We sell small camera gadgets online, mostly as gifts, and beginners' crashes and parcel damage cause most of our returns. We need a palm-sized camera quadcopter with ring-guarded propellers.

1. Volume is 200,000 a year. Factory cost is to be at most 21 US dollars with battery, without hand controller and charging lead.
2. It fits within 150 x 130 x 50 mm at any camera angle and weighs at most 80 g in flight.
3. It flies for six minutes on a 3.7 V lithium supply, at a mean draw of 21 W.
4. The front camera tilts by remote control from straight up to straight down.
5. It holds its place over an indoor floor without satellites, and senses walls to the left, to the right and ahead.
6. No flat wall, floor or ceiling can touch a propeller.
7. It flies on after hitting a wall at 3 m/s, and after a 1 m drop in its mailing carton.
8. The customer changes battery and propellers by hand, without tools.
9. The battery plugs into our present USB charging lead, which has a keyed two-pole connector of the BT2.0 pattern with contacts 3 mm apart. It must pass UN 38.3, so that we can post it.
10. In the open, the 2.4 GHz hand controller works at 80 m and live WiFi video on a phone at 40 m.
11. It is used indoors or in calm air, at 5 to 35 °C.
12. The maker is an injection moulder with a board-assembly line. The tooling budget pays for one side slide in the whole set of moulds. Final assembly is by hand, with one driver bit for every screw.

## Design

**What six minutes allows**

Six minutes at 21 W is 2.1 Wh. One 580 mAh cell holds 3.7 x 0.58 = 2.15 Wh, so nothing is spare. Hover power rises with mass to the power 1.5. At the permitted 80 g, the craft would draw 1.22 times what it draws at 70 g and land in about five minutes. I therefore design for 70 g, or 17.5 gf for each rotor.

The other hard case is the wall. If rings and foam give 3 mm, a stop from 3 m/s means 3²/(2 x 0.003) = 1,500 m/s². The 13 g cell then pushes forward with 20 N.

**Four discs beside a narrow body**

Propellers of 37 mm turn at x ±39 and y ±27. The body between them is about 30 mm wide and stays clear of the discs, which begin 20.5 mm from the centreline. Stacking the body above the rotors would let the rings close up until they touch. Each disc would then begin at 9.7 mm, and the body would cover 5.6 mm of it.

The cell lies behind the middle and balances camera and tilt drive ahead of it.

**Rings that meet the wall**

Each ring is a hollow box 5.3 mm deep and 10 mm high, with 0.7 mm skins. A single 1.4 mm hoop would use similar plastic and need one moulding. Two skins 4.6 mm apart are some 30 times as stiff against a sideways knock, so the box wins. It also hides the motor leads.

The box splits at z = 22 into upper body and lower shell. In each ring, five keys stand 2 mm across the seam and carry a knock in shear; one screw holds the halves together.

The blades turn between the rings' lower edge at 19 and upper edge at 29. The hub ends at 28.9.

Shells, covers and battery case are polypropylene. ABS is 17% denser and would add 4 to 5 g to about 27 g of mouldings.

**Motors that the price allows**

Brushless motors last longer and waste less, but each needs six switches in its driver. A brushed motor needs one transistor and a diode. The cost target decides for brushed 7 x 16.5 mm motors, and their brushes will wear. How many flights they last must be known before release.

At 19,000 rpm/V and 0.5 ohm, hover at 41,500 rpm and 1.4 A needs 2.18 + 0.70 = 2.9 V. The torque is 0.50 mN m/A x 1.4 A = 0.7 mN m, which is the motor's rating. Full-throttle thrust is estimated at 19 to 25 gf a rotor, so the reserve is thin.

Six ribs on a 6.9 mm circle grip each can against a shoulder, and a soft foot closes the pod. The propeller's bore has three flats that crush lightly on the 1 mm shaft, so it pushes on by hand.

**Turning the camera through half a circle**

A servo on the tilt axis would reach 9.1 + 14.5 = 23.6 mm from the centreline. That is some 10 mm out of the body's side, above the ring and open to knocks. A pushrod fits, but runs into its dead centres over 180 degrees. So the servo lies behind the head and drives it through spur gears of 17, 23 and 16 teeth, module 0.5. Its 180 degrees become 191.

The servo stalls at 20 mN m, which gives 20 x 16/17 = 19 mN m at the head before losses. Two foam friction washers need about 3 mN m, and the head's imbalance far less. The washers keep the head from nodding in the gears' play.

At stall each tooth carries 20/4.25 = 4.7 N, or about 23 MPa at its root. Outer gears are acetal and the idler is nylon, so like doesn't rub on like. The idler's pin takes both tooth forces, 9.4 N, in a seat split between body and front cover. A screw 4.4 mm behind the pin keeps that seat shut.

**A battery for thumbs and for the post**

The cell sits in a welded case with a protection board, and charges outside the aircraft through its own plug. A wall and an 18 x 7 mm foam cushion stop it in a crash: 20 N over 126 mm² is 0.16 MPa. Foam under the lid clamps it, since glue holds poorly on polypropylene.

The latch is a tongue 12.3 mm long, 14 wide and 1.25 thick. It must lift 0.7 mm to clear its ledges. That takes about 3 N at a modulus of 1,200 MPa and strains the root by 1.5 x 1.25 x 0.7/12.3² = 0.9%. A floor above the tongue stops its tip after about 1.3 mm and shields the cell from the fingertip.

**Sensing, shake and heat**

A downward camera holds position. Under the belly, an infrared emitter and receiver for each of three directions look out of separate cells in an opaque hood.

The flight board carries the motion sensor, so it floats on four silicone grommets. Their estimated resonances, 150 Hz sideways and 330 Hz upward, lie well below the rotors' 690 Hz.

The video board gives off about 1.25 W. Four gills in each flank let the rotors' wash draw air past it.

The radio's antenna runs under the deck, about 9 mm above the cell. The WiFi antenna lies inside the hollow right cheek.

**Moulds with one slide**

At this volume every plastic piece is injection moulded. The one slide goes to the battery tray, to free the tongue from the floor above it. Every other opening follows the mould's direction. The gills run round the belly's corners, and the faces on which mould halves shut lean 3 to 5 degrees. Foam pads are die cut. Boards are placed by machine.

**Building and opening it**

Motors, feet, lamp lenses, downward camera and hood go into the lower shell, then the video and flight boards. Camera head, gears and servo go into the upper body under the front cover. Ten screws close the shells, and the plugs of servo and front camera go in through a window in the deck. Indicator board with its plug, rear cover, propellers and battery follow. All 22 screws are 1.4 x 5 mm. With the battery out, one screw from below frees the rear cover.

**Check against the brief**

- Volume: not shown. Moulding and machine placement suit 200,000 a year, but cavities, cycle times and hands for final assembly must be worked out.
- Cost: not costed. Brushed motors, moulded gears, one screw size and a single slide serve it. Parts, moulding and labour must be summed against the 21 dollars before release.
- Size: met, at 134.4 x 114.2 x 45.3 mm with the camera at its worst angles, within 150 x 130 x 50.
- Mass: met, at 70 g of the 80 allowed.
- Draw and flight time: draw not shown, flight time to be tested. With slow pulses the motors would take their current at the full cell voltage, 4 x 1.4 x 3.7 = 20.7 W, and the boards and cameras take about 2 W more. Nearly 23 W would give 5.7 minutes, before any cut-off reserve. So the controller pulses the motors at 100 kHz, and the current runs on through the diodes in the pauses. The motors then take 4 x 1.4 x 2.9 = 16.2 W, diodes and transistors some 0.5 W, and the current's ripple up to 0.6 W. With the boards and cameras that makes 19.3 W. This is only 8% under 21 W and rests on estimates, so the draw must be measured in hover. Six minutes need 1.93 Wh, or 90% of the cell; the rest must cover the cut-off reserve and the cell's sag under load. The sum counts on at least 3.3 µH in each motor's winding, which must be measured. If a test flight down to the cut-off falls short of six minutes, the cell must grow, at the cost of a roomier battery case and of grams saved elsewhere; the model still holds the 580 mAh cell.
- Tilt range: not shown. Lost motion of an estimated 3 to 5 degrees leaves at least 186 for the 180 needed, but aim suffers by that play. The servo's travel tolerance and the gears' centring must fit into the other 6 degrees, and are still to be measured.
- Position hold and wall sensing: to be tested. Nothing looks aft.
- Guarding: met for flat surfaces. A ceiling rests on body and ring, some 7 mm above the hubs. Against a table's edge, the hub is only 0.1 mm below the ring's top.
- Wall and carton drop: to be tested. The camera's bezel stands 1.2 mm ahead of the rings when level, and 3.8 mm at its worst tilt, so it hits first. If head or seats give way, the head must move back some 4 mm, behind the rings' front.
- Changing battery and propellers by hand: to be tested. Latch and push fit need no tool, but the forces aren't proven.
- Charging lead: met, by a keyed two-pole plug of the BT2.0 pattern with contacts 3 mm apart. UN 38.3: to be tested.
- Radio and video range: to be tested.
- Temperature: missed on paper at the warm end, the rest to be tested. The video board should run about 55 K above the air in flight, but about 80 K with the rotors at rest. Firmware throttles it from 85 °C on, which means at rest in air above 5 °C, and in flight above 30 °C. At 35 °C the board is 5 K too hot in flight and 30 K at rest, so it needs a heat spreader or less power; neither is in the model yet.
- Tooling and assembly: met, with one slide and one driver bit.

The thin thrust reserve comes of cheap motors and a small cell, and stays open. Any added mass must come off elsewhere, and for mass at the tail that means behind the middle, or the rear rotors run short first. At 19 gf a rotor only 9% is left over hover, so thrust must be measured near the cell's cut-off before release. If too little is left to climb and steer, the craft needs stronger motors or less mass.

design.py (build123d, millimetres) builds the pieces and their assembly, and ends with product, the parts list, where each made piece names the folder of its shop programs. Its other words: bodies: what moves as one, the first standing still; joins: how the copies of a body hold; joints: a tree, each at 0 in the pose drawn; after: joints that move first; holds_by: the pair that keeps a setting, or hand, or load; stops: copies that meet at the end of a range; couples: gears, screws, belts and cables; cables: drawn only; order: each copy with the way it comes from, and how far; show: about six seconds of the product at work; comes_out: pulls right out; limbs: a latch, tab or flap that bends as part of its piece; yearly: how many are made in a year; spec: the ratings, loads, sizes and flows of such a product; turn: leaves its place by turning; drives: what moves each axis; tools: tool points with their payload; balances: it walks, flies, swims or balances. Part 1 of 3:

FILE: design.py
"""Ducted mini camera quadcopter: x to the right, y toward the nose, z up."""
import math
from functools import cache

from build123d import *


# Mouldings; the small fillets at the roots of ribs and bosses are left out
WALL, FRONT_WALL = 0.7, 0.8  # shells, covers and pack, all in one impact copolymer of PP; the front cover holds the tilt drive down
STOUT_WALL, HEAD_WALL, VISOR_WALL = 0.9, 1.1, 1  # the first for pods, bearing walls, catches and small ABS pieces
CORNER_R = 0.5  # inside, where walls meet
DRAFT, RIB_DRAFT, SHUT_DRAFT = 1, 0.6, 5  # the last where the mould's halves shut on each other
PLAY = 0.2  # between mouldings that move on each other
BOSS_D, PILOT_D, CLEAR_D, HEAD_ROOM_D = 3.2, 1.1, 1.6, 3.2  # for 1.4 tapping screws
SCREW_D, SCREW_L, SCREW_HEAD_D, SCREW_HEAD_H = 1.4, 5, 2.7, 1.16
PEG_D, PEG_L = 1.3, 2.5
GRIP, SHAFT_GRIP = 0.08, 0.03  # interference between mouldings, and on a shaft
SPRUE_D = 2.4  # the stubs through which the two shells are fed

# Levels above the floor
BELLY, RING_BOTTOM, SEAM, RING_TOP, DECK = 8, 19, 22, 29, 33

# Guard rings and the webs between them
ROTOR_X, ROTOR_Y = 39, 27
RING_BORE, RING_OUT, RING_EDGE = 45.8, 56.4, 2.4
RING_MID = (RING_BORE + RING_OUT) / 4
WEB_END, WEB_NOTCH_R, WEB_CORNER_R = 45, 2, 3
RIDGE_H, RIDGE_HALF, RIDGE_REACH = 1.7, 11, 38  # the ridge between front and rear ring
FLARE_H, FLARE_FROM, FLARE_W, FLARE_DIP = 2, 11, 8, 1  # the web rises to the fuselage, least beside a bore
SHELL_SCREWS = [(s * x, y) for s in (-1, 1) for x, y in ((15.8, 41.3), (44.5, 0), (15.8, -41.3))]
SHELL_SCREW_Z = SEAM - 1.2
RING_SCREW_ANGLE, RING_KEY_ANGLES, KEY_T, KEY_H = 50, (-45, -15, 15, 80, 108), 0.8, 2  # from the outward spoke

# Fuselage: y, half width at the deck, height of the shoulder, half width and height of the back's edge
HULL = [(-54, 12.9, 34, 7.6, 41.3), (-38, 13.8, 34, 9.0, 43.0), (-22, 14.6, 34, 10.0, 43.8), (-6, 15.1, 34, 10.6, 44.1),
        (10, 14.9, 34.4, 11.0, 44.2), (26, 14.5, 35.8, 11.5, 44.1), (42, 13.8, 37, 11.1, 43.4), (58, 12.4, 37, 10.0, 40.9)]
CROWN, BELLY_R, BELLY_TUCK = 0.45, 2.5, 0.5
TAIL_Y, TAIL_HALF, TAIL_BOW, TAIL_SWEEP, TAIL_TUCK = -52, 8.8, 0.8, 45, 3
NOSE_Y, NOSE_HALF, NOSE_SWEEP = 55.8, 10.2, 50
SIDE_VIEW = [(-55, 29), (-44, 48.5), (45, 47.5), (60, 32.5), (60, 24), (32, 4), (-55, 4)]  # y, z: tail facet, brow and chin
TAIL_R = 3
NOTCH_HALF, NOTCH_Y, NOTCH_Z, NOTCH_R, WELL_Y, CHEEK_END = 9.45, 38.1, 42, 1, 35.1, 52
COVER_SEAM_Y, COVER_GAP = 13, 0.4
SLOT_X, SLOT_W, SLOT_L = 4.4, 1, 3.7
FRONT_SCREWS = [(-10.3, 18.5), (10.3, 18.5), (-9.6, 30)]
REAR_SCREW = (0, -43)  # reached through the latch's slot
COVER_SCREWS = [*FRONT_SCREWS, REAR_SCREW]
GEAR_SCREW, GEAR_SCREW_ROOM_D = (8.75, 32.6), 2.9  # between servo and idler, it keeps the seats of pin and right trunnion shut
TONGUE_X, TONGUE_W, TONGUE_L, TONGUE_Z = 7.5, 3, 2, 42.5  # the rear cover hooks under the front one
COVER_BOSS_D, CUP_DEPTH = 2.8, 1.2  # the covers' bosses are located in cups of the deck
FRONT_CORE_TOP, REAR_CORE_TOP = 42.9, 41.8  # the bosses are cored up to the skin
DECK_RIBS, DECK_RIB_H = (-26.4, -33.4), 2.8  # they carry a finger's push on the button
DECK_WINDOWS = [(0, -7.5, 24.4, 16), (-5.1, -16.3, 14.2, 12), (0, -30, 13, 5)]  # x, y, width, length; the plugs are reached through them

# Icon panel and power button
PANEL_Y, PANEL_W, PANEL_L, PANEL_R, PANEL_T, PANEL_Z = -5.1, 10.1, 15.4, 0.8, 1, 44
PANEL_PEG_D, PANEL_PEG_Y, PANEL_SEAT = 1.8, 6.6, 2  # two pegs, pressed so deep into the rear cover, hold the panel
RIM_W, RIM_L, RIM_R = 13, 18.2, 1.8
ICON_PITCH, ICON_D, BAFFLE_TOP = 4.2, 3.2, 43.2
BAFFLE_PEG_Y = 5.6
BUTTON_Y, BUTTON_D, BUTTON_TOP, BUTTON_SEAT, BUTTON_TRAVEL = -28.6, 5, 44, 42.4, 0.25
BUTTON_SLACK = 0.3  # over its flange, so that no stack of tolerances holds the switch down
SWITCH_W, SWITCH_H, PLUNGER_D, PLUNGER_H = 4, 1, 2, 0.5

# Motor pods and spokes
MOTOR_D, MOTOR_L, MOTOR_TOP, SHAFT_D, SHAFT_L = 7, 16.5, 22, 1, 5  # 716 coreless motor
POD_D, POD_BASE_D, POD_BASE_TOP, POD_BASE_BOTTOM = 9.2, 12, 15.3, 11.5
POD_BORE, POD_GRIP, POD_SLOT_R, POD_SLOT_W, POD_SLOT_DEPTH, POD_LUG = 7.4, 6.9, 3.1, 2.4, 3, (5.3, 1.2, 27)  # lug: reach, width, angle
SPOKE_W, WIDE_SPOKE_W, SPOKE_DEPTH, WIDE_SPOKE_ANGLE = 1.7, 3.4, 2.85, -120
CHANNEL_W, CHANNEL_END, PLUG_WAY = WIDE_SPOKE_W - 2 * STOUT_WALL, 27, 4.2
NIBS, NIB_H = (10, 18), 0.25  # the twisted leads click in behind them
FOOT_KEY_W, FOOT_KEY_H = 1.4, 1.6

# Propeller: radius, leading edge, trailing edge, blade angle, thickness
BLADE = [(1.5, -0.7, 0.9, 36, 1.0), (4, -1.2, 2.0, 34, 0.95), (6.5, -1.8, 3.5, 28, 0.9), (9, -2.1, 4.4, 22, 0.85), (11.5, -2.2, 4.3, 18, 0.8),
         (14, -2.0, 3.5, 15, 0.75), (16.5, -1.5, 2.3, 13, 0.7), (19, -0.9, 0.9, 12, 0.7)]
PROP_D, PROP_Z, PROP_ANGLE, HUB_D, HUB_H, BLADE_Z, BLADE_LAND, CAMBER = 37, 23.4, 42, 5.7, 3.2, 2.2, 0.5, 0.05
PROP_GRIP = 0.04  # it goes on with less force than the pod holds the motor with

# Camera head, about its tilt axis
TILT_Y, TILT_RANGE = 46.7, 90
STOP_W, STOP_OFFSET = 2, 8.2  # the bezel meets a lug about 5 degrees past each end of the range
HEAD_W, HEAD_H, HEAD_R, HEAD_FRONT, HEAD_BACK, HEAD_EDGE = 18.2, 16.4, 3.6, 6.9, 8.4, 1.4
BEZEL_D, BEZEL_L, BEZEL_SPIGOT = 16, 2.8, 11
WINDOW_D, WINDOW_T, WINDOW_SAG, WINDOW_SEAT = 12, 1.1, 0.5, 1.2
WINDOW_FLAT = 5.4  # from the window's middle; the gate's vestige stands on it, clear of the bezel
TRUNNION_D, TRUNNION_BORE, TRUNNION_PLAY = 4.2, 2.2, 0.1
FRICTION_D, FRICTION_T = 8, 0.5  # foam washers, squeezed by 30 % between head and cheeks: about 3 mN m
HEAD_PEGS = [(-4.6, -4.1), (4.6, -4.1)]
LENS_D, LENS_L, HOLDER_W, HOLDER_L, SENSOR_W, SENSOR_T = 6, 2, 8, 3, 9, 0.8  # camera module
LENS_Y = 7.6

# Tilt drive
MODULE, BACKLASH, GEAR_X, GEAR_W = 0.5, 0.07, 10.5, 1.4
GEAR_TEETH, IDLER_TEETH, SERVO_TEETH = 16, 23, 17  # the servo's 180 degrees give 191 at the head
STUB_D, STUB_FLATS = 3, 2.2
SPLINE_D, SPLINE_ROOT, SPLINE_TEETH = 3, 2.6, 15  # the servo's output spline
AXLE_D, AXLE_L, AXLE_X, AXLE_PLAY, AXLE_GRIP = 1.5, 4, 9.3, 0.05, 0.1  # the idler is pressed on an ISO 2338 pin, which runs in split seats
IDLER_Y = TILT_Y - MODULE * (GEAR_TEETH + IDLER_TEETH) / 2
SERVO_Y = IDLER_Y - MODULE * (IDLER_TEETH + SERVO_TEETH) / 2
SERVO_W, SERVO_L, SERVO_H, SERVO_X, SERVO_EAR, SERVO_EAR_AT = 8.2, 16.2, 14.5, 7.5, 2.7, 3  # 2 g servo
SERVO_MID = (SERVO_X - SERVO_H / 2, SERVO_Y + SERVO_W / 2 - SERVO_L / 2)

# Battery pack
PACK_W, PACK_FRONT, PACK_BOTTOM, PACK_RIM = 22.6, 3.9, BELLY + STOUT_WALL + PLAY, SEAM - PLAY - WALL
CELL_W, CELL_L, CELL_H, CELL_Y, CELL_Z = 20, 45, 9, -24.6, 11.1
LEAD_IN_W, LEAD_IN_H, LEAD_IN_L = 1.2, 1, 2  # the pack's nose finds the bay
CELL_TAB_X, CELL_TAB_Z, CELL_TAB_W, CELL_TAB_T = 6, 19.5, 3, 0.15
CRASH_WALL, CUSHION_T = 0.9, 1  # ahead of the cell
CELL_RIB_X, CELL_RIB_Y, CELL_RIB_TOP = 5, 14, 17  # ribs behind and beside the cell, from its middle
LATCH_W, LATCH_T, LATCH_Z, LATCH_ROOT, LATCH_TIP, LATCH_LIFT = 14, 1.25, 7.8, -34.2, -46.5, 4.8
LATCH_ROOM, LATCH_GAP, BARB_L, BARB_H = 1, 0.3, 4, 0.9  # over and beside the tongue; behind the barb
TAB_W, TAB_L, TAB_BOTTOM, LEDGE_END = 7.8, 1.4, 4.6, -50  # a fingertip presses the tongue and draws the pack by the tab
POWER_W, POWER_H, POWER_Z, POWER_PITCH, POWER_END = 6.4, 3.4, 19.2, 3, 7.5  # BT2.0 pattern connector
INLET_Y, INLET_L, INLET_WALL, LUG_X, LUG_T, BUTTRESS_X = PACK_FRONT + 0.3, 7, 0.8, 5.8, 1, 8.2
INLET_FLOOR, INLET_SCREWS = POWER_Z - POWER_H / 2 - INLET_WALL, [(s * LUG_X, INLET_Y + INLET_L / 2) for s in (-1, 1)]
GUIDE_RIBS, SNUBBER_Y, RUNNER_X, ROOF_RIB_X, ROOF_RIB_L = (-38, -11, -1), -22.5, 9.2, 8, 15
VENT_PITCH, VENT_W, VENT_L, VENT_ROWS = 3.6, 1.4, 10, (-22, -8)
GILLS, GILL_W, GILL_X, GILL_TOP, GILL_LEAN = 4, 1.1, 13.2, 18.2, 3  # on each side of the video board; width and inner face at the top

# Boards
BOARD_T = 0.8
FLIGHT_W, FLIGHT_L, FLIGHT_Y, EARS_W, EARS_L = 26.6, 43, -3.5, 39, 21
FORK_W, FORK_Y = 15.4, 5  # the board's fork leaves the pack's socket and its screws free from above
FLIGHT_POSTS, POST_TOP, SNUBBER_GAP = [(x, y) for x in (-16.5, 16.5) for y in (-7.6, 7.6)], 22.5, 0.7
GROMMET_D, GROMMET_WAIST, GROMMET_BORE, GROMMET_H, GROMMET_FLANGE = 4.2, 3.2, 2.4, 2.4, 0.4  # its height on each side of the board, as fitted
FLIGHT_Z = POST_TOP + GROMMET_H
VIDEO_W, VIDEO_L, VIDEO_Y, VIDEO_Z, VIDEO_RIBS, VIDEO_SCREW = 25, 20.4, 23.4, 16.5, (15.2, 32.4), (9.8, 15.2)
INDICATOR_W, INDICATOR_L, INDICATOR_Y, INDICATOR_TOP, INDICATOR_SCREWS = 12, 41, -17.5, 38, [(0, -24.6), (0, -35.3)]
INDICATOR_REST, REST_D = (0, INDICATOR_Y + INDICATOR_L / 2 - 0.8), 1.4
DECK_SPRUE = (0, 6)  # the upper body's sprue stub stands free, ahead of the indicator board
GUARD_W, GUARD_H, GUARD_Y = 20, 9.6, 1.2  # the pack's protection board
DOWN_Y, DOWN_Z, KEEPER_Y = 18.2, BELLY + 0.2, 16  # downward camera
VISOR_W, VISOR_REAR, VISOR_FRONT, VISOR_BOTTOM, OBSTACLE_Z = 18, -0.3, 33, 3, BELLY - BOARD_T
BELLY_SPRUE, FENCE_BOTTOM = (0, VISOR_REAR - 1.5), LATCH_Z - PLAY - STOUT_WALL  # the lower shell's sprue is cut level with the latch's fences
VISOR_GATE_X, VISOR_GATE_W = 5, 3.2  # a notch in the visor's rear rim sinks its gate away from the belly
SIGHT_W, EMITTER_L, RECEIVER_L = 9, 3.8, 7.2  # the downward camera's shaft, and the side cells
EMITTER_SLIT, RECEIVER_SLIT, SLIT_SILL = 2.2, 3.8, 4.5  # widths at the sill
EMITTER_Y = VISOR_REAR + VISOR_WALL + EMITTER_L / 2  # the side beams pass midway between the feet
RECEIVER_Y = EMITTER_Y + VISOR_WALL + (EMITTER_L + RECEIVER_L) / 2
HOOD_X = (VISOR_W - VISOR_WALL) / 4  # the middle of each row of cells
VISOR_SCREWS, VISOR_PEGS = [(s * 10.6, 20.5) for s in (-1, 1)], [(s * 10.6, 23.5) for s in (-1, 1)]
LAMP_X, LAMP_D = 17.6, 3
BAROMETER, FOAM_W, FOAM_SEAT, FOAM_H, PAD_R = (5.5, -19.5), 6, 5.6, 6, 1
CONTACT_PITCH, SOCKET_L, SOCKET_H = 1.2, 4.5, 1.4  # Molex Pico-EZmate
# Sockets: ways, x, y, and the bearing in which the lead leaves
FLIGHT_SOCKETS = {"J1": (2, -15.6, 2.8, 180), "J2": (2, 15.6, 2.8, 0), "J3": (2, 15.6, -2.8, 0), "J4": (2, -15.6, -2.8, 180),
                  "J5": (3, 4.3, -11, 90), "J6": (7, -10.6, 12, 0), "J7": (6, 10.6, 12, 180), "J8": (6, -9.6, -17.5, 0), "J11": (4, -2.9, -11, 90)}
VIDEO_SOCKETS = {"J2": (4, -8.1, 16.8, -90)}
# Where leads are soldered into the boards
POWER_HOLES_Y, RADIO_FEED, LINK_HOLES, OBSTACLE_HOLES, INDICATOR_HOLES = 2, (10.5, -22.5), (-6.5, 27), (6.4, DOWN_Y), (3.2, -17.5)
WIFI_AT, WIFI_W, WIFI_H, WIFI_FEED = (4.1, 25.3), 15.4, 2.4, (9.7, 30.9)
COAX_W, COAX_D, COAX_H, COAX_PLUG_L, COAX_TURN = 2, 1.4, 0.8, 2.2, 30  # I-PEX MHF III, in a corner of the module that its shield leaves free
HOLE_PITCH = 1.5

QUARTERS = [(-1, 1), (1, 1), (1, -1), (-1, -1)]  # front left, front right, rear right, rear left
ROTORS = [(sx * ROTOR_X, sy * ROTOR_Y) for sx, sy in QUARTERS]
LOW = (Align.CENTER, Align.CENTER, Align.MIN)


def tan(degrees):
    return math.tan(math.radians(degrees))


def polar(r, degrees):
    return r * math.cos(math.radians(degrees)), r * math.sin(math.radians(degrees))


RING_SCREWS = [(sx * (ROTOR_X + u), sy * (ROTOR_Y + v)) for sx, sy in QUARTERS for u, v in [polar(RING_MID, RING_SCREW_ANGLE)]]


def level(z, way=1, at=(0, 0)):
    """A level sketch plane that faces up (1) or down (-1)."""
    return Plane((*at, z), x_dir=(way, 0, 0), z_dir=(0, 0, way))


def pad(w, length, root, tip, at=(0, 0), r=0, lean=RIB_DRAFT):
    """A rib, pad or pocket between two heights: w x length at its tip, drafted toward its root."""
    face = level(tip, 1 if tip > root else -1, at)
    with BuildPart() as p:
        with BuildSketch(face):
            if r:
                RectangleRounded(w, length, r)
            else:
                Rectangle(w, length)
        extrude(amount=-abs(tip - root))
        if lean:
            draft(p.faces().sort_by(Axis.Z)[1:-1], face, lean)
    return p.part


def post(d, root, tip, at=(0, 0), lean=RIB_DRAFT):
    """A boss, peg or cored hole between two heights: d at its tip, drafted toward its root."""
    high, base = abs(tip - root), level(root, 1 if tip > root else -1, at)
    return Solid.make_cone(d / 2 + high * tan(lean), d / 2, high, base) if lean else Solid.make_cylinder(d / 2, high, base)


def pilot(mouth, floor, at, d=PILOT_D, straight=0):
    """A cored hole for a screw or peg, with its lead-in; a seat stays straight for the length that it grips."""
    way = 1 if floor > mouth else -1
    start = mouth + way * straight
    steps = [post(d, mouth, start, at, 0)] if straight else []
    steps += [post(d - 2 * abs(floor - start) * tan(RIB_DRAFT), start, floor, at)] if abs(floor - start) > 0.01 else []
    return post(d - 0.1, mouth, mouth + way * 0.3, at, 40) + steps


def peg(root, tip, at, d=PEG_D):
    """A straight peg with a lead-in."""
    way = 1 if tip > root else -1
    return post(d, root, tip - way * 0.3, at, 0) + post(d - 0.6 * tan(30), tip - way * 0.3, tip, at, 30)


def crush_bore(d, grip, depth):
    """A hub's bore with its lead-in. Three flats crush on the shaft and leave the hub unstrained"""
    with BuildPart() as p:
        with BuildSketch():
            Circle((d + PLAY) / 2)
            RegularPolygon((d - grip) / 2, 3, major_radius=False, mode=Mode.INTERSECT)
        extrude(amount=depth)
        add(post(d - 0.2, 0, 0.4, lean=40))
    return p.part


def across(d, x0, x1, y, z=DECK):
    """A cylinder along x."""
    return Solid.make_cylinder(d / 2, x1 - x0, Plane((x0, y, z), x_dir=(0, 1, 0), z_dir=(1, 0, 0)))


def slab(z0, z1, y0=-100, y1=100, x0=-100, x1=100):
    return Solid.make_box(x1 - x0, y1 - y0, z1 - z0, Plane((x0, y0, z0)))


def in_each_ring(shape):
    """The front right ring's feature, mirrored into all four."""
    front = shape.moved(Pos(ROTOR_X, ROTOR_Y))
    right = [front, front.mirror(Plane.XZ)]
    return right + [s.mirror(Plane.YZ) for s in right]


def turned(profile):
    """A solid of revolution about z from its (r, z) outline."""
    with BuildPart() as p:
        with BuildSketch(Plane.XZ):
            with BuildLine():
                Polyline(*profile, close=True)
            make_face()
        revolve(axis=Axis.Z)
    return p.part


def moved_in(points, by):
    """The inner points of an anticlockwise line, moved inward by a wall."""
    normals = [Vector(a[1] - b[1], b[0] - a[0]).normalized() for a, b in zip(points, points[1:])]
    return [tuple(Vector(p) + (m + n) * (by / (1 + m.dot(n))))[:2] for p, m, n in zip(points[1:], normals, normals[1:])]


# The skin. Each body takes the wall by which it lies inside the outer face, and the side of the seam (1 above, -1 below).

def web_height(x, y):
    bell = lambda v: math.exp(-v * v)
    ridge = RIDGE_H * bell(y / RIDGE_HALF) * bell((x / RIDGE_REACH) ** 2)
    flare = (FLARE_H - FLARE_DIP * bell((abs(y) - ROTOR_Y) / RIDGE_HALF)) * bell(max(abs(x) - FLARE_FROM, 0) / FLARE_W)
    return RING_TOP + ridge + flare


@cache
def above_web(wall):
    net = [[(x, y, web_height(x, y) - 1.03 * wall) for y in range(-60, 61, 4)] for x in range(-72, 73, 3)]
    return Solid.extrude(Face.make_surface_from_array_of_points(net, tol=0.05, min_deg=5, max_deg=5), (0, 0, 12))


@cache
def guard(wall, side):
    """The four rings and their webs."""
    depth = DECK + 3 - SEAM if side > 0 else SEAM - RING_BOTTOM - wall
    with BuildPart() as p:
        with BuildSketch(level(SEAM, side)) as plan:
            with Locations(*ROTORS):
                Circle(RING_OUT / 2 - wall)
            Rectangle(2 * ROTOR_X, 2 * ROTOR_Y)
            Rectangle(ROTOR_X + 10, 2 * (WEB_END - wall))
            fillet([v for v in plan.vertices() if abs(v.Y) < 1], WEB_NOTCH_R + wall)
            fillet([v for v in plan.vertices() if abs(abs(v.Y) - WEB_END + wall) < 0.01], WEB_CORNER_R + wall)
        extrude(amount=depth, taper=DRAFT)
        add([post(RING_BORE + 2 * wall + 2 * depth * tan(DRAFT), SEAM, SEAM + side * depth, at, -DRAFT) for at in ROTORS], mode=Mode.SUBTRACT)
        if side > 0:
            add(above_web(wall), mode=Mode.SUBTRACT)
        rim = [e for e in p.edges() if min(abs(e.position_at(t).Z - SEAM) for t in (0, 1)) > 1]
        fillet(rim, RING_EDGE - wall)
    return p.part


def ring_filling(side):
    """One ring's hollow, out to the middle of its wall: it trims what stands in there."""
    crown = RING_TOP if side > 0 else RING_BOTTOM
    half = (RING_OUT - RING_BORE) / 4
    flat = half - RING_EDGE - abs(crown - SEAM) * tan(DRAFT)
    outer = [(half - WALL / 2, SEAM), *[(flat + u, crown - side * (RING_EDGE - v)) for u, v in (polar(RING_EDGE - WALL / 2, a) for a in (0, 30, 60, 90))]]
    return turned([(RING_MID + u, z) for u, z in outer] + [(RING_MID - u, z) for u, z in outer[::-1]])


def hull_section(row, wall, side):
    y, half, shoulder, back, edge = row
    waist = half + (DECK - SEAM) * tan(DRAFT)
    with BuildSketch(Plane.XZ.offset(-y)) as s:
        with BuildLine():
            if side > 0:
                crease, top = moved_in([(waist, SEAM), (half - (shoulder - DECK) * tan(DRAFT), shoulder), (back, edge), (0, edge + CROWN)], wall)
                Polyline((-top[0], top[1]), (-crease[0], crease[1]), (wall - waist, SEAM), (waist - wall, SEAM), crease, top)
                ThreePointArc(top, (0, edge + CROWN - wall), (-top[0], top[1]))
            else:
                keel = waist - BELLY_TUCK - wall
                Polyline((waist - wall, SEAM), (wall - waist, SEAM), (-keel, BELLY + wall), (keel, BELLY + wall), close=True)
        make_face()
        if side < 0:
            fillet(s.vertices().group_by(Axis.Y)[0], BELLY_R - wall)
    return s.sketch


@cache
def ends(wall, side):
    """What shapes tail and nose, seen from above."""
    corner, wide = TAIL_Y + TAIL_BOW, 18
    line = [(0, TAIL_Y), (TAIL_HALF, corner), (wide, corner + (wide - TAIL_HALF) * tan(TAIL_SWEEP)), (wide, NOSE_Y - (wide - NOSE_HALF) * tan(NOSE_SWEEP)), (NOSE_HALF, NOSE_Y), (0, NOSE_Y)]
    right = moved_in(line, wall)
    left = [(-x, y) for x, y in reversed(right)]
    with BuildPart() as p:
        with BuildSketch(level(SEAM, side)):
            with BuildLine():
                Polyline(*right, *left)
                ThreePointArc(left[-1], (0, TAIL_Y + wall), right[0])
            make_face()
        extrude(amount=26 if side > 0 else 16, taper=DRAFT if side > 0 else TAIL_TUCK)
    return p.part


@cache
def hull(wall, side):
    """The fuselage, before the camera's notch is cut."""
    view = SIDE_VIEW[::-1]
    with BuildPart() as p:
        loft([hull_section(row, wall, side) for row in HULL])
        with BuildSketch(Plane.YZ):
            Polygon(*moved_in([view[-1], *view, view[0]], wall), align=None)
        extrude(amount=20, both=True, mode=Mode.INTERSECT)
        if side > 0:
            brows = [e for e in p.edges() if abs(e.center().X) < 1 and e.center().Z > 40]
            fillet(brows, TAIL_R - wall)
            if wall >= WALL:  # inside, the back meets the side facets in a round
                fillet([e for e in p.edges() if abs(e.center().X) > 5 and e.center().Z > 37.5], CORNER_R)
        add(ends(wall, side), mode=Mode.INTERSECT)
    return p.part


@cache
def well(wall, side):
    """The room in which the camera head swings, open above, below and ahead."""
    half = NOTCH_HALF - (DECK - SEAM) * tan(RIB_DRAFT) + wall
    return pad(2 * half, 30 + 2 * wall, SEAM + side * 26, SEAM, (0, WELL_Y + 15), 0.3 + wall)


def shell(side):
    """Rings and fuselage on one side of the seam, up to the deck, hollow and open toward the seam."""
    outside = (hull(0, side) & slab(0, DECK)) + guard(0, side) - well(0, side)
    core = pad(40, 120, SEAM, DECK + 1 if side > 0 else BELLY, (0, CHEEK_END - 60), lean=DRAFT)  # it leaves the cheeks' tips solid
    room = (hull(WALL, side) & core) + guard(WALL, side) - well(STOUT_WALL, side)
    return outside - room


# Upper body

def servo_pocket(wall=0):
    """The servo's cradle, with slots for its ears."""
    floor, room = DECK - SERVO_W / 2 - wall, PLAY + 2 * wall
    return [pad(SERVO_H + room, SERVO_L + room, DECK, floor, SERVO_MID), pad(1 + room, SERVO_L + 2 * SERVO_EAR + room, DECK, floor, (SERVO_X - SERVO_EAR_AT, SERVO_MID[1]))]


def tilt_seats():
    """Split seats of the trunnions and of the idler's pin, and room for the servo's neck."""
    return [across(TRUNNION_D + TRUNNION_PLAY, -GEAR_X, GEAR_X, TILT_Y), across(AXLE_D + AXLE_PLAY, 9, AXLE_X + AXLE_L + 0.1, IDLER_Y), across(SERVO_W - PLAY, SERVO_X - 1, GEAR_X, SERVO_Y)]


def deck_cups():
    return [post(COVER_BOSS_D + PLAY, DECK, DECK - CUP_DEPTH, at) + post(CLEAR_D, DECK - CUP_DEPTH, DECK - CUP_DEPTH - WALL, at, 0) for at in COVER_SCREWS]


def gear_screw_hole():
    return post(CLEAR_D, DECK, DECK - CUP_DEPTH - WALL, GEAR_SCREW, 0)


def indicator_pilots():
    return [pilot(INDICATOR_TOP - BOARD_T, DECK - WALL, at) for at in INDICATOR_SCREWS]


def ring_boss():
    """It takes a ring's screw, and tapers to a thin tie at each wall"""
    with BuildPart() as p:
        with BuildSketch(level(SEAM)):
            with PolarLocations(RING_MID, 1, RING_SCREW_ANGLE):
                Polygon((2.4, 0.15), (0.55, 1.35), (-0.55, 1.35), (-2.4, 0.15), (-2.4, -0.15), (-0.55, -1.35), (0.55, -1.35), (2.4, -0.15), align=None)
        extrude(amount=RING_TOP - SEAM, taper=-RIB_DRAFT)
        add(ring_filling(1), mode=Mode.INTERSECT)
    return p.part


def web_posts():
    """The bosses of the shells' screws, and thin collars that squeeze the flight board's grommets when the shells are closed"""
    tip = FLIGHT_Z + BOARD_T + GROMMET_H
    with BuildPart() as p:
        add([post(GROMMET_D + PLAY, DECK, tip, at) - post(GROMMET_WAIST - 0.5, tip, DECK, at) for at in FLIGHT_POSTS])
        add([post(BOSS_D, DECK, SEAM, at) for at in SHELL_SCREWS])
        add(above_web(WALL / 2), mode=Mode.SUBTRACT)
    return p.part


def deck_posts():
    """What stands on the deck: the indicator board's posts and rest, the sprue's stub, and two lugs that centre the rear cover"""
    top, root = INDICATOR_TOP - BOARD_T, DECK - WALL / 2
    return [*[post(BOSS_D, root, top, at) for at in INDICATOR_SCREWS], post(REST_D, root, top, INDICATOR_REST), post(SPRUE_D, root, top, DECK_SPRUE),
            *[pad(2.4, STOUT_WALL, root, DECK + 1.2, (s * 13, 2)) for s in (-1, 1)]]


@cache
def make_upper_body():
    gear_side = GEAR_X + GEAR_W + PLAY
    with BuildPart() as fittings:  # all inside
        with BuildSketch(level(DECK - WALL)):
            with Locations((0, WELL_Y - WALL / 2)):
                Rectangle(40, 100, align=(Align.CENTER, Align.MAX))
            with Locations((GEAR_X - PLAY, SERVO_Y - 5.2)):
                Rectangle(10, 20, align=Align.MIN, mode=Mode.SUBTRACT)
            for x, y, w, length in DECK_WINDOWS:
                with Locations((x, y)):
                    RectangleRounded(w, length, 1, mode=Mode.SUBTRACT)
        extrude(amount=WALL)
        add(servo_pocket(WALL))
        add(pad(SERVO_H - 4, SERVO_L - 4, SEAM, DECK - 2, SERVO_MID, 1), mode=Mode.SUBTRACT)
        add([post(COVER_BOSS_D + PLAY + 2 * WALL, DECK, DECK - CUP_DEPTH - WALL, at) for at in COVER_SCREWS])
        add(pad(COVER_BOSS_D + PLAY, BOSS_D, DECK, DECK - CUP_DEPTH - WALL, (GEAR_SCREW[0], GEAR_SCREW[1] + 0.3)))  # a bridge from the cradle to the well's wall
        add(post(GEAR_SCREW_ROOM_D, DECK - SERVO_W, DECK - CUP_DEPTH - WALL, GEAR_SCREW), mode=Mode.SUBTRACT)
        add(pad(FOAM_SEAT + 2 * WALL, FOAM_SEAT + 2 * WALL, DECK, DECK - 3.4, BAROMETER, PAD_R + WALL))  # it grips the barometer's foam
        add(pad(FOAM_SEAT, FOAM_SEAT, DECK - 3.4, DECK - WALL, BAROMETER, PAD_R), mode=Mode.SUBTRACT)
        add([pad(WALL, ROOF_RIB_L, DECK, SEAM, (s * ROOF_RIB_X, TAIL_Y + ROOF_RIB_L / 2)) for s in (-1, 1)])  # these guide the pack
        add([pad(40, WALL, DECK, DECK - DECK_RIB_H, (0, y)) for y in DECK_RIBS])
        add([pad(3, AXLE_D + PLAY + 2 * STOUT_WALL, DECK, DECK - 1.9, (gear_side + 1.5, y)) for y in (SERVO_Y, IDLER_Y, TILT_Y)])  # these keep the gears on their shafts
        add(hull(WALL / 2, 1), mode=Mode.INTERSECT)
        add(well(WALL / 2, 1), mode=Mode.SUBTRACT)
    with BuildPart() as p:
        add(shell(1))
        add([fittings.part, pad(STOP_W, NOTCH_Y - WELL_Y + 0.5, SEAM, DECK - STOP_OFFSET, (0, (NOTCH_Y + WELL_Y - 0.5) / 2)),  # the head's lower stop
             *in_each_ring(ring_boss()), web_posts(), *deck_posts()])
        add([*servo_pocket(), *tilt_seats(), *deck_cups(), gear_screw_hole(), *[pilot(SEAM, web_height(*at) - 1, at) for at in SHELL_SCREWS + RING_SCREWS], *indicator_pilots()], mode=Mode.SUBTRACT)
    return p.part


# Lower shell

def spoke_top(r):
    """Height of the spokes' upper face, which falls from the ring to the pod."""
    return POD_BASE_TOP + (SEAM - POD_BASE_TOP) * (r - POD_BASE_D / 2) / (RING_BORE / 2 - POD_BASE_D / 2)


def pod_room():
    """The motor's bore, whose six ribs grip without draft, and the socket of the foot with its keyway."""
    mouth = POD_BASE_TOP - STOUT_WALL
    with BuildPart() as p:
        add(post(POD_BORE, mouth - 1, MOTOR_TOP))
        add([pad(2, 0.7, MOTOR_TOP, mouth - 0.5, (POD_GRIP / 2 + 0.5, 0)).rotate(Axis.Z, angle) for angle in range(30, 360, 60)], mode=Mode.SUBTRACT)
        add([post(POD_GRIP, mouth - 1, MOTOR_TOP, lean=0), post(POD_GRIP - 0.05, mouth - 0.1, mouth + 1.3, lean=12)])
        add(post(POD_BASE_D - 2 * STOUT_WALL - 0.1, POD_BASE_BOTTOM - 1, mouth))
        add(pad(3, FOOT_KEY_W + PLAY, POD_BASE_BOTTOM - 1, POD_BASE_BOTTOM + FOOT_KEY_H + PLAY, (-POD_BASE_D / 2, 0)).rotate(Axis.Z, WIDE_SPOKE_ANGLE))
    return p.part


def lead_channel():
    """The motor leads' way under the wide spoke, and the opening through which their plug enters the hollow web."""
    start, bore, side = POD_BORE / 2 - 0.5, RING_BORE / 2, Plane.XZ.rotated((0, 0, WIDE_SPOKE_ANGLE))
    with BuildPart() as p:
        with BuildSketch(side):
            Polygon((start, POD_BASE_BOTTOM - 1), (CHANNEL_END - 1, POD_BASE_BOTTOM - 1), (CHANNEL_END - 1, SEAM - 1), (bore, SEAM - 1), (start, spoke_top(start) - 1), align=None)
        extrude(amount=CHANNEL_W / 2, both=True)
        add(pad(2.4, PLUG_WAY, RING_BOTTOM - 1, SEAM - 1.2, (CHANNEL_END - 0.6, 0), 0.4).rotate(Axis.Z, WIDE_SPOKE_ANGLE))
        with Locations(side), Locations(*[(r, spoke_top(r) - 2.25, s * (CHANNEL_W / 2 + 0.6 - NIB_H)) for r in NIBS for s in (-1, 1)]):
            Sphere(0.6, mode=Mode.SUBTRACT)
    return p.part


def ring_keys():
    """Cross ribs that stand up between the upper ring's walls and carry a knock over the seam, and the boss round the screw's head"""
    half = (RING_OUT - RING_BORE) / 4 - WALL - 0.05
    edge = [(half, SEAM), (half - 0.03, SEAM + KEY_H - 0.6), (half - 0.5, SEAM + KEY_H)]
    tongue = turned([(RING_MID + u, z) for u, z in edge] + [(RING_MID - u, z) for u, z in edge[::-1]])
    with BuildPart() as p:
        add([pad(6, KEY_T, RING_BOTTOM, SEAM + KEY_H + 1, (RING_MID, 0)).rotate(Axis.Z, angle) for angle in RING_KEY_ANGLES])
        add(post(HEAD_ROOM_D + 2 * WALL, RING_BOTTOM, SEAM, polar(RING_MID, RING_SCREW_ANGLE)))
        add(ring_filling(-1) + tongue, mode=Mode.INTERSECT)
    return p.part


def pod_slots():
    """Three slots round the pod's top; that of the wide spoke runs down to the leads. Their faces lean 3 degrees, as the mould shuts in them"""
    top, lean, slots = MOTOR_TOP + STOUT_WALL, 3, []
    for angle, deep, reach in ((0, POD_SLOT_DEPTH, 3), (120, POD_SLOT_DEPTH, 3), (WIDE_SPOKE_ANGLE, top - POD_BASE_TOP + 1.2, 2.3)):
        less = 2 * deep * tan(lean)
        slots.append(pad(reach - less, POD_SLOT_W - less, top, top - deep, (POD_SLOT_R + reach / 2, 0), lean=lean).rotate(Axis.Z, angle))
    return slots


@cache
def pod():
    """A motor pod on its three spokes."""
    top, base, bore = MOTOR_TOP + STOUT_WALL, POD_BASE_D / 2, RING_BORE / 2
    reach, lug_w, lug_angle = POD_LUG
    with BuildPart() as spokes:
        add(turned([(base - 0.5, spoke_top(base - 0.5)), (base - 0.5, spoke_top(base - 0.5) - SPOKE_DEPTH), (bore, SEAM - SPOKE_DEPTH), (bore + 1.9, SEAM - SPOKE_DEPTH),
                    (bore + 1.9, RING_BOTTOM + 0.45), (bore + 0.45, RING_BOTTOM + 1.6), (bore + 0.45, SEAM), (bore, SEAM)]))
        with BuildSketch(level(BELLY)):
            for angle in (0, 120, WIDE_SPOKE_ANGLE):
                Rectangle(bore + 3, WIDE_SPOKE_W if angle == WIDE_SPOKE_ANGLE else SPOKE_W, rotation=angle, align=(Align.MIN, Align.CENTER))
        extrude(amount=SEAM, mode=Mode.INTERSECT)
    with BuildPart() as p:
        add(turned([(0, POD_BASE_BOTTOM), (base - 0.05, POD_BASE_BOTTOM), (base, POD_BASE_TOP - 0.5), (base, POD_BASE_TOP), (POD_D / 2 + 0.1, POD_BASE_TOP + 0.7),
                    (POD_D / 2, top - 0.3), (POD_D / 2 - 0.3, top), (0, top)]))
        add(spokes.part)
        add([pad(1.4, lug_w, POD_BASE_TOP, top - 0.6, (reach - 0.7, 0)).rotate(Axis.Z, a + s * lug_angle) for a in (0, 120, 240) for s in (-1, 1)])
        add(pod_slots(), mode=Mode.SUBTRACT)
        add([pod_room(), post(3.4, MOTOR_TOP - 1, top, lean=0)], mode=Mode.SUBTRACT)
    return p.part


def pack_way(grow=0):
    """The pack's section, from its front wall out through the tail."""
    high = SEAM + 1 - PACK_BOTTOM + grow
    half = PACK_W / 2 + grow
    with BuildPart() as p:
        with BuildSketch(Plane.XZ.offset(-PACK_FRONT)) as s:
            Polygon((half + (SEAM + 1 - PACK_RIM) * tan(DRAFT), SEAM + 1), (-half - (SEAM + 1 - PACK_RIM) * tan(DRAFT), SEAM + 1),
                    (-half + (PACK_RIM - PACK_BOTTOM) * tan(DRAFT), SEAM + 1 - high), (half - (PACK_RIM - PACK_BOTTOM) * tan(DRAFT), SEAM + 1 - high), align=None)
            fillet(s.vertices().group_by(Axis.Y)[0], 1.2 + grow)
        extrude(amount=PACK_FRONT - TAIL_Y + 2)
    return p.part


def screw_wells():
    """The wells of the screws' heads, and the cores of the flight board's posts."""
    return [*[post(HEAD_ROOM_D, RING_BOTTOM - 1, SHELL_SCREW_Z, at) for at in SHELL_SCREWS + RING_SCREWS], *[post(GROMMET_D - 2 * STOUT_WALL, RING_BOTTOM - 1, POST_TOP - STOUT_WALL, at) for at in FLIGHT_POSTS]]


def guide_rib(side, y, top):
    """It leans toward the nose, so that the pack slides along it into the bay."""
    return pad(7, WALL, BELLY, top).moved(Location((side * (PACK_W / 2 + 2), y, 0), (0, 0, -45 * side)))


def grommet_post(at):
    """Its spigot centres a grommet; the pin stands clear inside, and catches the board in a crash."""
    return [post(GROMMET_D, RING_BOTTOM + 0.5, POST_TOP, at), peg(POST_TOP, POST_TOP + 0.6, at, GROMMET_WAIST), post(GROMMET_BORE - 0.9, POST_TOP, FLIGHT_Z + BOARD_T + 1.6, at)]


def latch_catch():
    """Two fences under the belly guard the pack's tongue; its barbs catch on the ledges at their rear ends"""
    half, ledge = LATCH_W / 2 + 0.3, LATCH_TIP - LATCH_GAP
    with BuildPart() as p:
        add([pad(STOUT_WALL, LATCH_ROOT - LEDGE_END, BELLY + 0.3, FENCE_BOTTOM, (s * (half + STOUT_WALL / 2), (LATCH_ROOT + LEDGE_END) / 2), lean=0) for s in (-1, 1)])
        add([slab(FENCE_BOTTOM, FENCE_BOTTOM + STOUT_WALL, LEDGE_END, ledge, *sorted((s * (TAB_W / 2 + 0.4), s * half))) for s in (-1, 1)])
    return p.part


def latch_slot():
    """The tongue slides in it."""
    return slab(LATCH_Z - PLAY, PACK_BOTTOM + 0.1, TAIL_Y - 1, LATCH_ROOT + LATCH_T + 0.5, -LATCH_W / 2 - 0.3, LATCH_W / 2 + 0.3)


def gills():
    """Slots in both flanks, under the front rings, where the rotors' wash draws air past the video board. They run round the belly's corners, so the mould needs no slide"""
    reach = 2.4
    places = [(s * (GILL_X + reach / 2), VIDEO_Y + (k - (GILLS - 1) / 2) * VENT_PITCH) for s in (-1, 1) for k in range(GILLS)]
    return [pad(reach, GILL_W, BELLY - 1, GILL_TOP, at, lean=GILL_LEAN) for at in places]


@cache
def make_lower_shell():
    floor, inlet_mid = BELLY + WALL, INLET_Y + INLET_L / 2
    with BuildPart() as ribs:  # all inside
        add([guide_rib(s, y, RING_BOTTOM) for s in (-1, 1) for y in GUIDE_RIBS])
        add([pad(4, WALL, BELLY, VIDEO_Z, (s * (VIDEO_W / 2 + 0.7), y)) for s in (-1, 1) for y in VIDEO_RIBS])
        add([pad(3, WALL, VIDEO_Z, VIDEO_Z + BOARD_T, (s * (VIDEO_W / 2 + 1.6), y), lean=0) for s in (-1, 1) for y in VIDEO_RIBS])
        add([pad(4, WALL + 0.1, BELLY, SEAM, (s * (PACK_W / 2 + 2.6), SNUBBER_Y)) for s in (-1, 1)])
        add([pad(1, PACK_FRONT - TAIL_Y, BELLY, PACK_BOTTOM, (s * RUNNER_X, (PACK_FRONT + TAIL_Y) / 2 - LEAD_IN_L)) for s in (-1, 1)])  # the pack slides on these
        add(hull(WALL / 2, -1), mode=Mode.INTERSECT)
        add([pad(1.8, WALL, SEAM - 0.5, FLIGHT_Z - SNUBBER_GAP, (s * (PACK_W / 2 + 1.6), SNUBBER_Y)) for s in (-1, 1)])  # these back the flight board while it is plugged
    with BuildPart() as bulkhead:  # it carries the pack's socket; its buttresses centre that and stop the pack
        add([pad(40, 1.2, BELLY, INLET_FLOOR, (0, inlet_mid)), *[post(BOSS_D, BELLY, INLET_FLOOR, at) for at in INLET_SCREWS]])
        add([pad(WALL, INLET_L - 0.4, BELLY, INLET_FLOOR, (s * 2.4, inlet_mid)) for s in (-1, 1)])
        add([pad(1.2, inlet_mid - PACK_FRONT + 1, BELLY, INLET_FLOOR + LUG_T, (s * BUTTRESS_X, (inlet_mid + PACK_FRONT + 1) / 2)) for s in (-1, 1)])
        add(hull(WALL / 2, -1), mode=Mode.INTERSECT)
        add([pilot(INLET_FLOOR, floor + 1, at) for at in INLET_SCREWS], mode=Mode.SUBTRACT)
    with BuildPart() as p:
        add(shell(-1))
        add([*in_each_ring(pod()), *in_each_ring(ring_keys()), ribs.part, pad(HOLDER_W + 2 * STOUT_WALL, HOLDER_W + 2 * STOUT_WALL, floor - 0.2, DOWN_Z + LENS_L + 2, (0, DOWN_Y)),
             *[post(HEAD_ROOM_D + 2 * STOUT_WALL, RING_BOTTOM + 0.5, SEAM, at) for at in SHELL_SCREWS], *[shape for at in FLIGHT_POSTS for shape in grommet_post(at)],
             post(BOSS_D, floor - 0.2, VIDEO_Z, VIDEO_SCREW), *[post(BOSS_D, floor - 0.2, floor + 4.5, at) for at in VISOR_SCREWS], latch_catch(),
             post(SPRUE_D, floor - 0.2, FENCE_BOTTOM, BELLY_SPRUE), *[post(LAMP_D + 2 * WALL, RING_BOTTOM + 0.5, RING_BOTTOM + STOUT_WALL, (s * LAMP_X, 0)) for s in (-1, 1)]])
        add([*in_each_ring(lead_channel()), pack_way(PLAY), *screw_wells(), *[post(CLEAR_D, SEAM, RING_BOTTOM, at, 0) for at in SHELL_SCREWS + RING_SCREWS],
             pilot(VIDEO_Z, floor + 1, VIDEO_SCREW), *[pilot(BELLY, BELLY + 4.5, at) for at in VISOR_SCREWS], *[post(PEG_D + PLAY, BELLY - 1, floor + 0.3, at, 0) for at in VISOR_PEGS],
             *[post(LAMP_D, RING_BOTTOM - 1, RING_BOTTOM + 1, (s * LAMP_X, 0), 0) for s in (-1, 1)],
             pad(HOLDER_W - GRIP, HOLDER_W - GRIP, VIDEO_Z, DOWN_Z + LENS_L, (0, DOWN_Y)), post(LENS_D + PLAY, BELLY - 1, DOWN_Z + LENS_L + 1, (0, DOWN_Y), 0)], mode=Mode.SUBTRACT)
        add([latch_slot(), *gills()], mode=Mode.SUBTRACT)
        add(bulkhead.part)
        with BuildSketch(level(BELLY - 1)):  # openings in the belly: the way of the obstacle board's plug, and vents
            with Locations(OBSTACLE_HOLES):
                RectangleRounded(2, 9.4, 0.5)
            with Locations(*[(0, y) for y in VENT_ROWS]), GridLocations(VENT_PITCH, 0, 5, 1):
                SlotOverall(VENT_L, VENT_W, rotation=90)
        extrude(amount=WALL + 1.3, mode=Mode.SUBTRACT)
    return p.part


# Covers

def cover_bosses(places):
    """Bosses that reach down into the deck's cups, those off the middle tied to the side wall; the camera's lead lies under the ties."""
    ties = [pad(4, FRONT_WALL, 46, DECK + 1.6, (x + math.copysign(3, x), y)) for x, y in places if x]
    return [*ties, *[post(COVER_BOSS_D, 46, DECK - CUP_DEPTH, at) for at in places]]


def notch():
    """The camera's notch; below the roof its rear face leans toward the nose"""
    with BuildPart() as p:
        for z in (DECK, 47):
            with BuildSketch(level(z, at=(0, NOTCH_Y + 15 + (NOTCH_Z - z) * tan(SHUT_DRAFT)))):
                RectangleRounded(2 * (NOTCH_HALF + (z - DECK) * tan(RIB_DRAFT)), 30, NOTCH_R)
        loft(ruled=True)
    return p.part


@cache
def make_front_cover():
    rear, gear_side = COVER_SEAM_Y + COVER_GAP / 2, GEAR_X + GEAR_W + PLAY
    with BuildPart() as inside:
        add(pad(2 * (NOTCH_HALF + STOUT_WALL), 30, 46, DECK, (0, WELL_Y - STOUT_WALL + 15), 0.3 + STOUT_WALL))
        with BuildSketch(Plane.YZ):  # the cheeks are solid above the gears and at their tips
            Polygon((NOTCH_Y + 1.5, 40), (CHEEK_END, 37.8), (CHEEK_END, DECK), (60, DECK), (60, 46), (NOTCH_Y + 1, 46), align=None)
        extrude(amount=15, both=True)
        add(pad(2 * NOTCH_HALF - 0.3, 30, DECK, 47, (0, WELL_Y + 15.15), 0.3), mode=Mode.SUBTRACT)
        add(cover_bosses(FRONT_SCREWS))
        add([post(COVER_BOSS_D, 46, DECK, GEAR_SCREW), pad(2 * STOUT_WALL, 1.6, 46, DECK, (GEAR_SCREW[0], GEAR_SCREW[1] + 1.2))])  # tied to the well's wall
        add([pad(12, STOUT_WALL, 46, DECK + SERVO_W / 2, (0, SERVO_MID[1] + s * 5)) for s in (-1, 1)])  # these hold the servo down
        add(pad(3, AXLE_D + PLAY + 2 * STOUT_WALL, 42, DECK, (gear_side + 1.6, IDLER_Y)))
        add(pad(STOP_W, 2.4, 46, DECK + STOP_OFFSET, (0, NOTCH_Y - 0.2)))  # the head's upper stop
        add(hull(WALL / 2, 1), mode=Mode.INTERSECT)
    with BuildPart() as p:
        add(hull(0, 1) & slab(DECK, 50, y0=rear))
        add(hull(FRONT_WALL, 1), mode=Mode.SUBTRACT)
        add(inside.part)
        add([notch(), *tilt_seats()[:2], *[pilot(DECK - CUP_DEPTH, FRONT_CORE_TOP, at) for at in FRONT_SCREWS], pilot(DECK, FRONT_CORE_TOP, GEAR_SCREW)], mode=Mode.SUBTRACT)
        with BuildSketch(level(42)):
            with Locations((0, rear)), GridLocations(2 * SLOT_X, 0, 2, 1):
                SlotOverall(2 * SLOT_L, SLOT_W, rotation=90)
        extrude(amount=4, mode=Mode.SUBTRACT)
    return p.part


def panel_seat():
    """The icon panel's recess, and the bores of its pegs."""
    bores = [pilot(PANEL_Z, PANEL_Z - PANEL_SEAT, (0, PANEL_Y + s * PANEL_PEG_Y), PANEL_PEG_D - GRIP, PANEL_SEAT) for s in (-1, 1)]
    return pad(PANEL_W + PLAY, PANEL_L + PLAY, 46, PANEL_Z, (0, PANEL_Y), 0.9) + bores

@cache
def make_rear_cover():
    end = COVER_SEAM_Y - COVER_GAP / 2
    with BuildPart() as inside:
        add(cover_bosses([REAR_SCREW]))
        for x in (-TONGUE_X, TONGUE_X):
            add([slab(TONGUE_Z, 46, end - STOUT_WALL, end, x - TONGUE_W / 2, x + TONGUE_W / 2), slab(TONGUE_Z, TONGUE_Z + STOUT_WALL, end, end + TONGUE_L, x - TONGUE_W / 2, x + TONGUE_W / 2)])
        add([pad(PANEL_W + 1, PANEL_L + 1.4, 46, BAFFLE_TOP, (0, PANEL_Y), 1), *[post(PANEL_PEG_D + 2 * WALL, 46, PANEL_Z - PANEL_SEAT, (0, PANEL_Y + s * PANEL_PEG_Y)) for s in (-1, 1)]])
        add(post(BUTTON_D + 2 * STOUT_WALL, 46, BUTTON_SEAT + BUTTON_SLACK, (0, BUTTON_Y)))
        add(pad(STOUT_WALL, 1.6, 46, BUTTON_SEAT - 1.4, (0, BUTTON_Y + BUTTON_D / 2 + 0.9)))  # keys the button
        add(hull(WALL / 2, 1), mode=Mode.INTERSECT)
    with BuildPart() as rim:
        add(pad(RIM_W - 0.1, RIM_L - 0.1, PANEL_Z + 0.05, PANEL_Z + PANEL_T + 0.1, (0, PANEL_Y), RIM_R, 3))
        chamfer(rim.edges().group_by(Axis.Z)[-1], 0.4)
    with BuildPart() as p:
        add(hull(0, 1) & slab(DECK, 50, y1=end))
        add(hull(WALL, 1), mode=Mode.SUBTRACT)
        add([inside.part, rim.part])
        add([panel_seat(), post(BUTTON_D, BUTTON_SEAT - 0.1, 46, (0, BUTTON_Y), 0),
             pilot(DECK - CUP_DEPTH, REAR_CORE_TOP, REAR_SCREW)], mode=Mode.SUBTRACT)
        with Locations((0, PANEL_Y, PANEL_Z)), GridLocations(ICON_PITCH, ICON_PITCH, 2, 2):
            Hole(ICON_D / 2, 2)  # light for the icons
    return p.part


@cache
def make_icon_panel():
    """Smoked PC, printed black on the back but for the four icons; the print is left off"""
    with BuildPart() as p:
        with BuildSketch():
            RectangleRounded(PANEL_W, PANEL_L, PANEL_R)
        extrude(amount=PANEL_T)
        add([peg(0, -PEG_L, (0, s * PANEL_PEG_Y), PANEL_PEG_D) for s in (-1, 1)])
    return p.part


@cache
def make_light_baffle():
    """Four cells that keep each lamp's light under its icon"""
    high, cell = BAFFLE_TOP - INDICATOR_TOP, ICON_PITCH - 1.05
    with BuildPart() as p:
        add([pad(2 * ICON_PITCH + STOUT_WALL, 2 * ICON_PITCH + STOUT_WALL, 0, high, r=CORNER_R + STOUT_WALL), pad(2.4, 2 * BAFFLE_PEG_Y + 2.4, 0, 1, r=0.6)])
        add([peg(0, -1.2, (0, s * BAFFLE_PEG_Y)) for s in (-1, 1)])
        add([pad(cell, cell, 0, high, (sx * ICON_PITCH / 2, sy * ICON_PITCH / 2), CORNER_R) for sx, sy in QUARTERS], mode=Mode.SUBTRACT)
    return p.part


@cache
def make_power_button():
    """Its origin is the flange's upper face."""
    top, r, foot = BUTTON_TOP - BUTTON_SEAT, BUTTON_D / 2 - 0.12, INDICATOR_TOP + SWITCH_H + PLUNGER_H - BUTTON_SEAT
    with BuildPart() as p:
        add(turned([(0, foot), (1, foot), (1.05, -STOUT_WALL), (r + 1, -STOUT_WALL), (r + 1, 0), (r, 0), (r - 0.03, top), (0, top)]))
        with Locations((0, BUTTON_D / 2 + 1, -STOUT_WALL)):
            Box(STOUT_WALL + 0.3, 2, STOUT_WALL, align=LOW, mode=Mode.SUBTRACT)  # keyway
        with BuildSketch(level(top, -1)):
            Circle(r + 0.2)
            Circle(1.7, mode=Mode.SUBTRACT)
            Rectangle(2.3, 4, align=(Align.CENTER, Align.MIN), mode=Mode.SUBTRACT)
            Circle(0.7)
            Rectangle(0.5, 3, align=(Align.CENTER, Align.MIN))
        extrude(amount=0.35, mode=Mode.SUBTRACT)
    return p.part


# Propellers, motors and feet

def blade_line(row, lift):
    """Leading edge, crest and trailing edge of a blade's section as (y, z): lift 0 is the camber line, 1 the back, -1 the face."""
    r, lead, trail, angle, thick = row
    drop = (trail - lead) * tan(angle)
    front, edge = BLADE_Z - lead * tan(angle), lift * BLADE_LAND / 2
    return (lead, front + edge), ((lead + trail) / 2, front - drop / 2 + CAMBER * (trail - lead) + lift * thick / 2), (trail, front - drop + edge)


def propeller():
    """Turns clockwise seen from above; the blades lie along x."""
    with BuildPart() as blade:
        for row in BLADE:
            back, face = blade_line(row, 1), blade_line(row, -1)
            with BuildSketch(Plane.YZ.offset(row[0])):
                with BuildLine():
                    ThreePointArc(*back)
                    Line(back[2], face[2])
                    ThreePointArc(*face[::-1])
                    Line(face[0], back[0])
                make_face()
        loft()
        Cylinder(PROP_D / 2, 12, mode=Mode.INTERSECT)
        fillet([e for e in blade.edges() if e.center().X > PROP_D / 2 - 1 and e.length < 2 * BLADE_LAND], 0.8)
    with BuildPart() as p:
        with BuildSketch(Plane.XZ):
            with BuildLine():
                Polyline((0, HUB_H + 2.3), (0, 0), (HUB_D / 2, 0), (HUB_D / 2, HUB_H))
                EllipticalCenterArc((0, HUB_H), HUB_D / 2, 2.3, start_angle=0, arc_size=90)
            make_face()
        revolve(axis=Axis.Z)
        add([blade.part, blade.part.rotate(Axis.Z, 180)])
        add(crush_bore(SHAFT_D, PROP_GRIP, MOTOR_TOP + SHAFT_L - PROP_Z), mode=Mode.SUBTRACT)
    return p.part


@cache
def make_propeller_a():
    return propeller()


@cache
def make_propeller_b():
    with BuildPart() as p:
        add(mirror(make_propeller_a(), Plane.XZ, mode=Mode.PRIVATE))
    return p.part


@cache
def make_motor():
    """Can, end cap, bushes and magnet of a 716 motor; its origin is the front face."""
    r, bore = MOTOR_D / 2, SHAFT_D / 2 + 0.02
    return turned([(bore, 0.6), (1.4, 0.6), (1.4, 0), (r - 0.3, 0), (r, -0.3), (r, -MOTOR_L), (0, -MOTOR_L), (0, 2 - MOTOR_L), (r - 0.3, 2 - MOTOR_L), (r - 0.3, -1),
                   (2.5, -1), (2.5, 4 - MOTOR_L), (bore, 4 - MOTOR_L)])


@cache
def make_motor_rotor():
    """Shaft, commutator disc and cup winding."""
    r, disc = SHAFT_D / 2, 2.6 - MOTOR_L
    return turned([(0, SHAFT_L), (r - 0.1, SHAFT_L), (r, SHAFT_L - 0.1), (r, disc + 1), (2.65, disc + 1), (2.65, -1.5), (3.05, -1.5), (3.05, disc), (r, disc), (r, 2.05 - MOTOR_L), (0, 2.05 - MOTOR_L)])


def foot_blank():
    top, plug = POD_BASE_TOP - STOUT_WALL, POD_BASE_D / 2 - STOUT_WALL
    return turned([(0, 0), (2.2, 0), (3.2, 1.2), (4.25, MOTOR_TOP - MOTOR_L), (4.5, POD_BASE_BOTTOM - 1.5), (plug + 0.1, POD_BASE_BOTTOM), (plug + 0.06, top - 0.6), (plug - 0.4, top), (0, top)])


def foot_room():
    """The motor's cup, the room for the leads' bend, and their slit."""
    seat = MOTOR_TOP - MOTOR_L
    with BuildPart() as p:
        add(turned([(0, 1.4), (1.9, 1.4), (2.9, seat), (MOTOR_D / 2 - 0.1, seat), (MOTOR_D / 2 - 0.08, POD_BASE_BOTTOM), (MOTOR_D / 2 + 0.1, POD_BASE_TOP), (0, POD_BASE_TOP)]))
        add(pad(6, CHANNEL_W, POD_BASE_TOP, 2, (3, 0)))
    return p.part


@cache
def make_foot():
    """A soft cup that closes the pod round the motor's tail; its key turns the slit to the leads' channel"""
    with BuildPart() as p:
        add([foot_blank(), pad(1.6, FOOT_KEY_W, POD_BASE_BOTTOM, POD_BASE_BOTTOM + FOOT_KEY_H, (0.9 - POD_BASE_D / 2, 0))])
        add(foot_room(), mode=Mode.SUBTRACT)
    return p.part


# Camera head: its origin is the middle of the tilt axis

def head_body(wall=0):
    with BuildPart() as p:
        with BuildSketch(Plane.XZ.offset(wall - HEAD_FRONT)) as s:
            half, high = HEAD_W / 2 - wall, HEAD_H / 2 - wall
            Polygon((half, 0), (half - high * tan(DRAFT), high), (high * tan(DRAFT) - half, high), (-half, 0), (high * tan(DRAFT) - half, -high), (half - high * tan(DRAFT), -high), align=None)
            fillet([v for v in s.vertices() if abs(v.Y) > 1], HEAD_R - wall)
        extrude(amount=HEAD_FRONT + HEAD_BACK - 2 * wall)
        add(pad(HEAD_W + 2, HEAD_FRONT + HEAD_BACK - 2 * wall - HEAD_H * tan(DRAFT), 0, HEAD_H / 2, (0, (HEAD_FRONT - HEAD_BACK) / 2), lean=DRAFT), mode=Mode.INTERSECT)
        back = p.faces().sort_by(Axis.Y)[0]
        fillet([e for e in back.edges() if e.center().Z > 1], HEAD_EDGE - wall)
    return p.part


@cache
def head_half():
    """The upper half of the housing, with half of each trunnion and of the module's pocket."""
    sensor = LENS_Y - LENS_L - HOLDER_L - SENSOR_T / 2
    with BuildPart() as p:
        add(head_body())
        add(across(TRUNNION_D, PLAY - GEAR_X - 0.1, GEAR_X, 0, 0))
        add(across(STUB_D, GEAR_X, GEAR_X + GEAR_W, 0, 0) & slab(0, STUB_FLATS / 2))
        add([head_body(HEAD_WALL), slab(-5, 0), across(TRUNNION_BORE, -GEAR_X - 1, 0, 0, 0)], mode=Mode.SUBTRACT)
        roof, slot = (HEAD_H - HEAD_WALL) / 2, (SENSOR_T + HEAD_WALL) / 2 + 0.1
        add([pad(HOLDER_W + 3, HEAD_WALL, roof, 0, (0, sensor + slot)), pad(4, HEAD_WALL, roof, 0, (0, sensor - slot)),
             *[post(PEG_D + PLAY + 2 * HEAD_WALL, roof, 0, at) for at in HEAD_PEGS]])
        add(pad(HOLDER_W + PLAY, 2, 0, (HOLDER_W + PLAY) / 2, (0, sensor + SENSOR_T / 2 + 1)), mode=Mode.SUBTRACT)
        with Locations(Plane.XZ.offset(-HEAD_FRONT)):
            Hole(BEZEL_SPIGOT / 2, HEAD_WALL + 0.3)
    return p.part
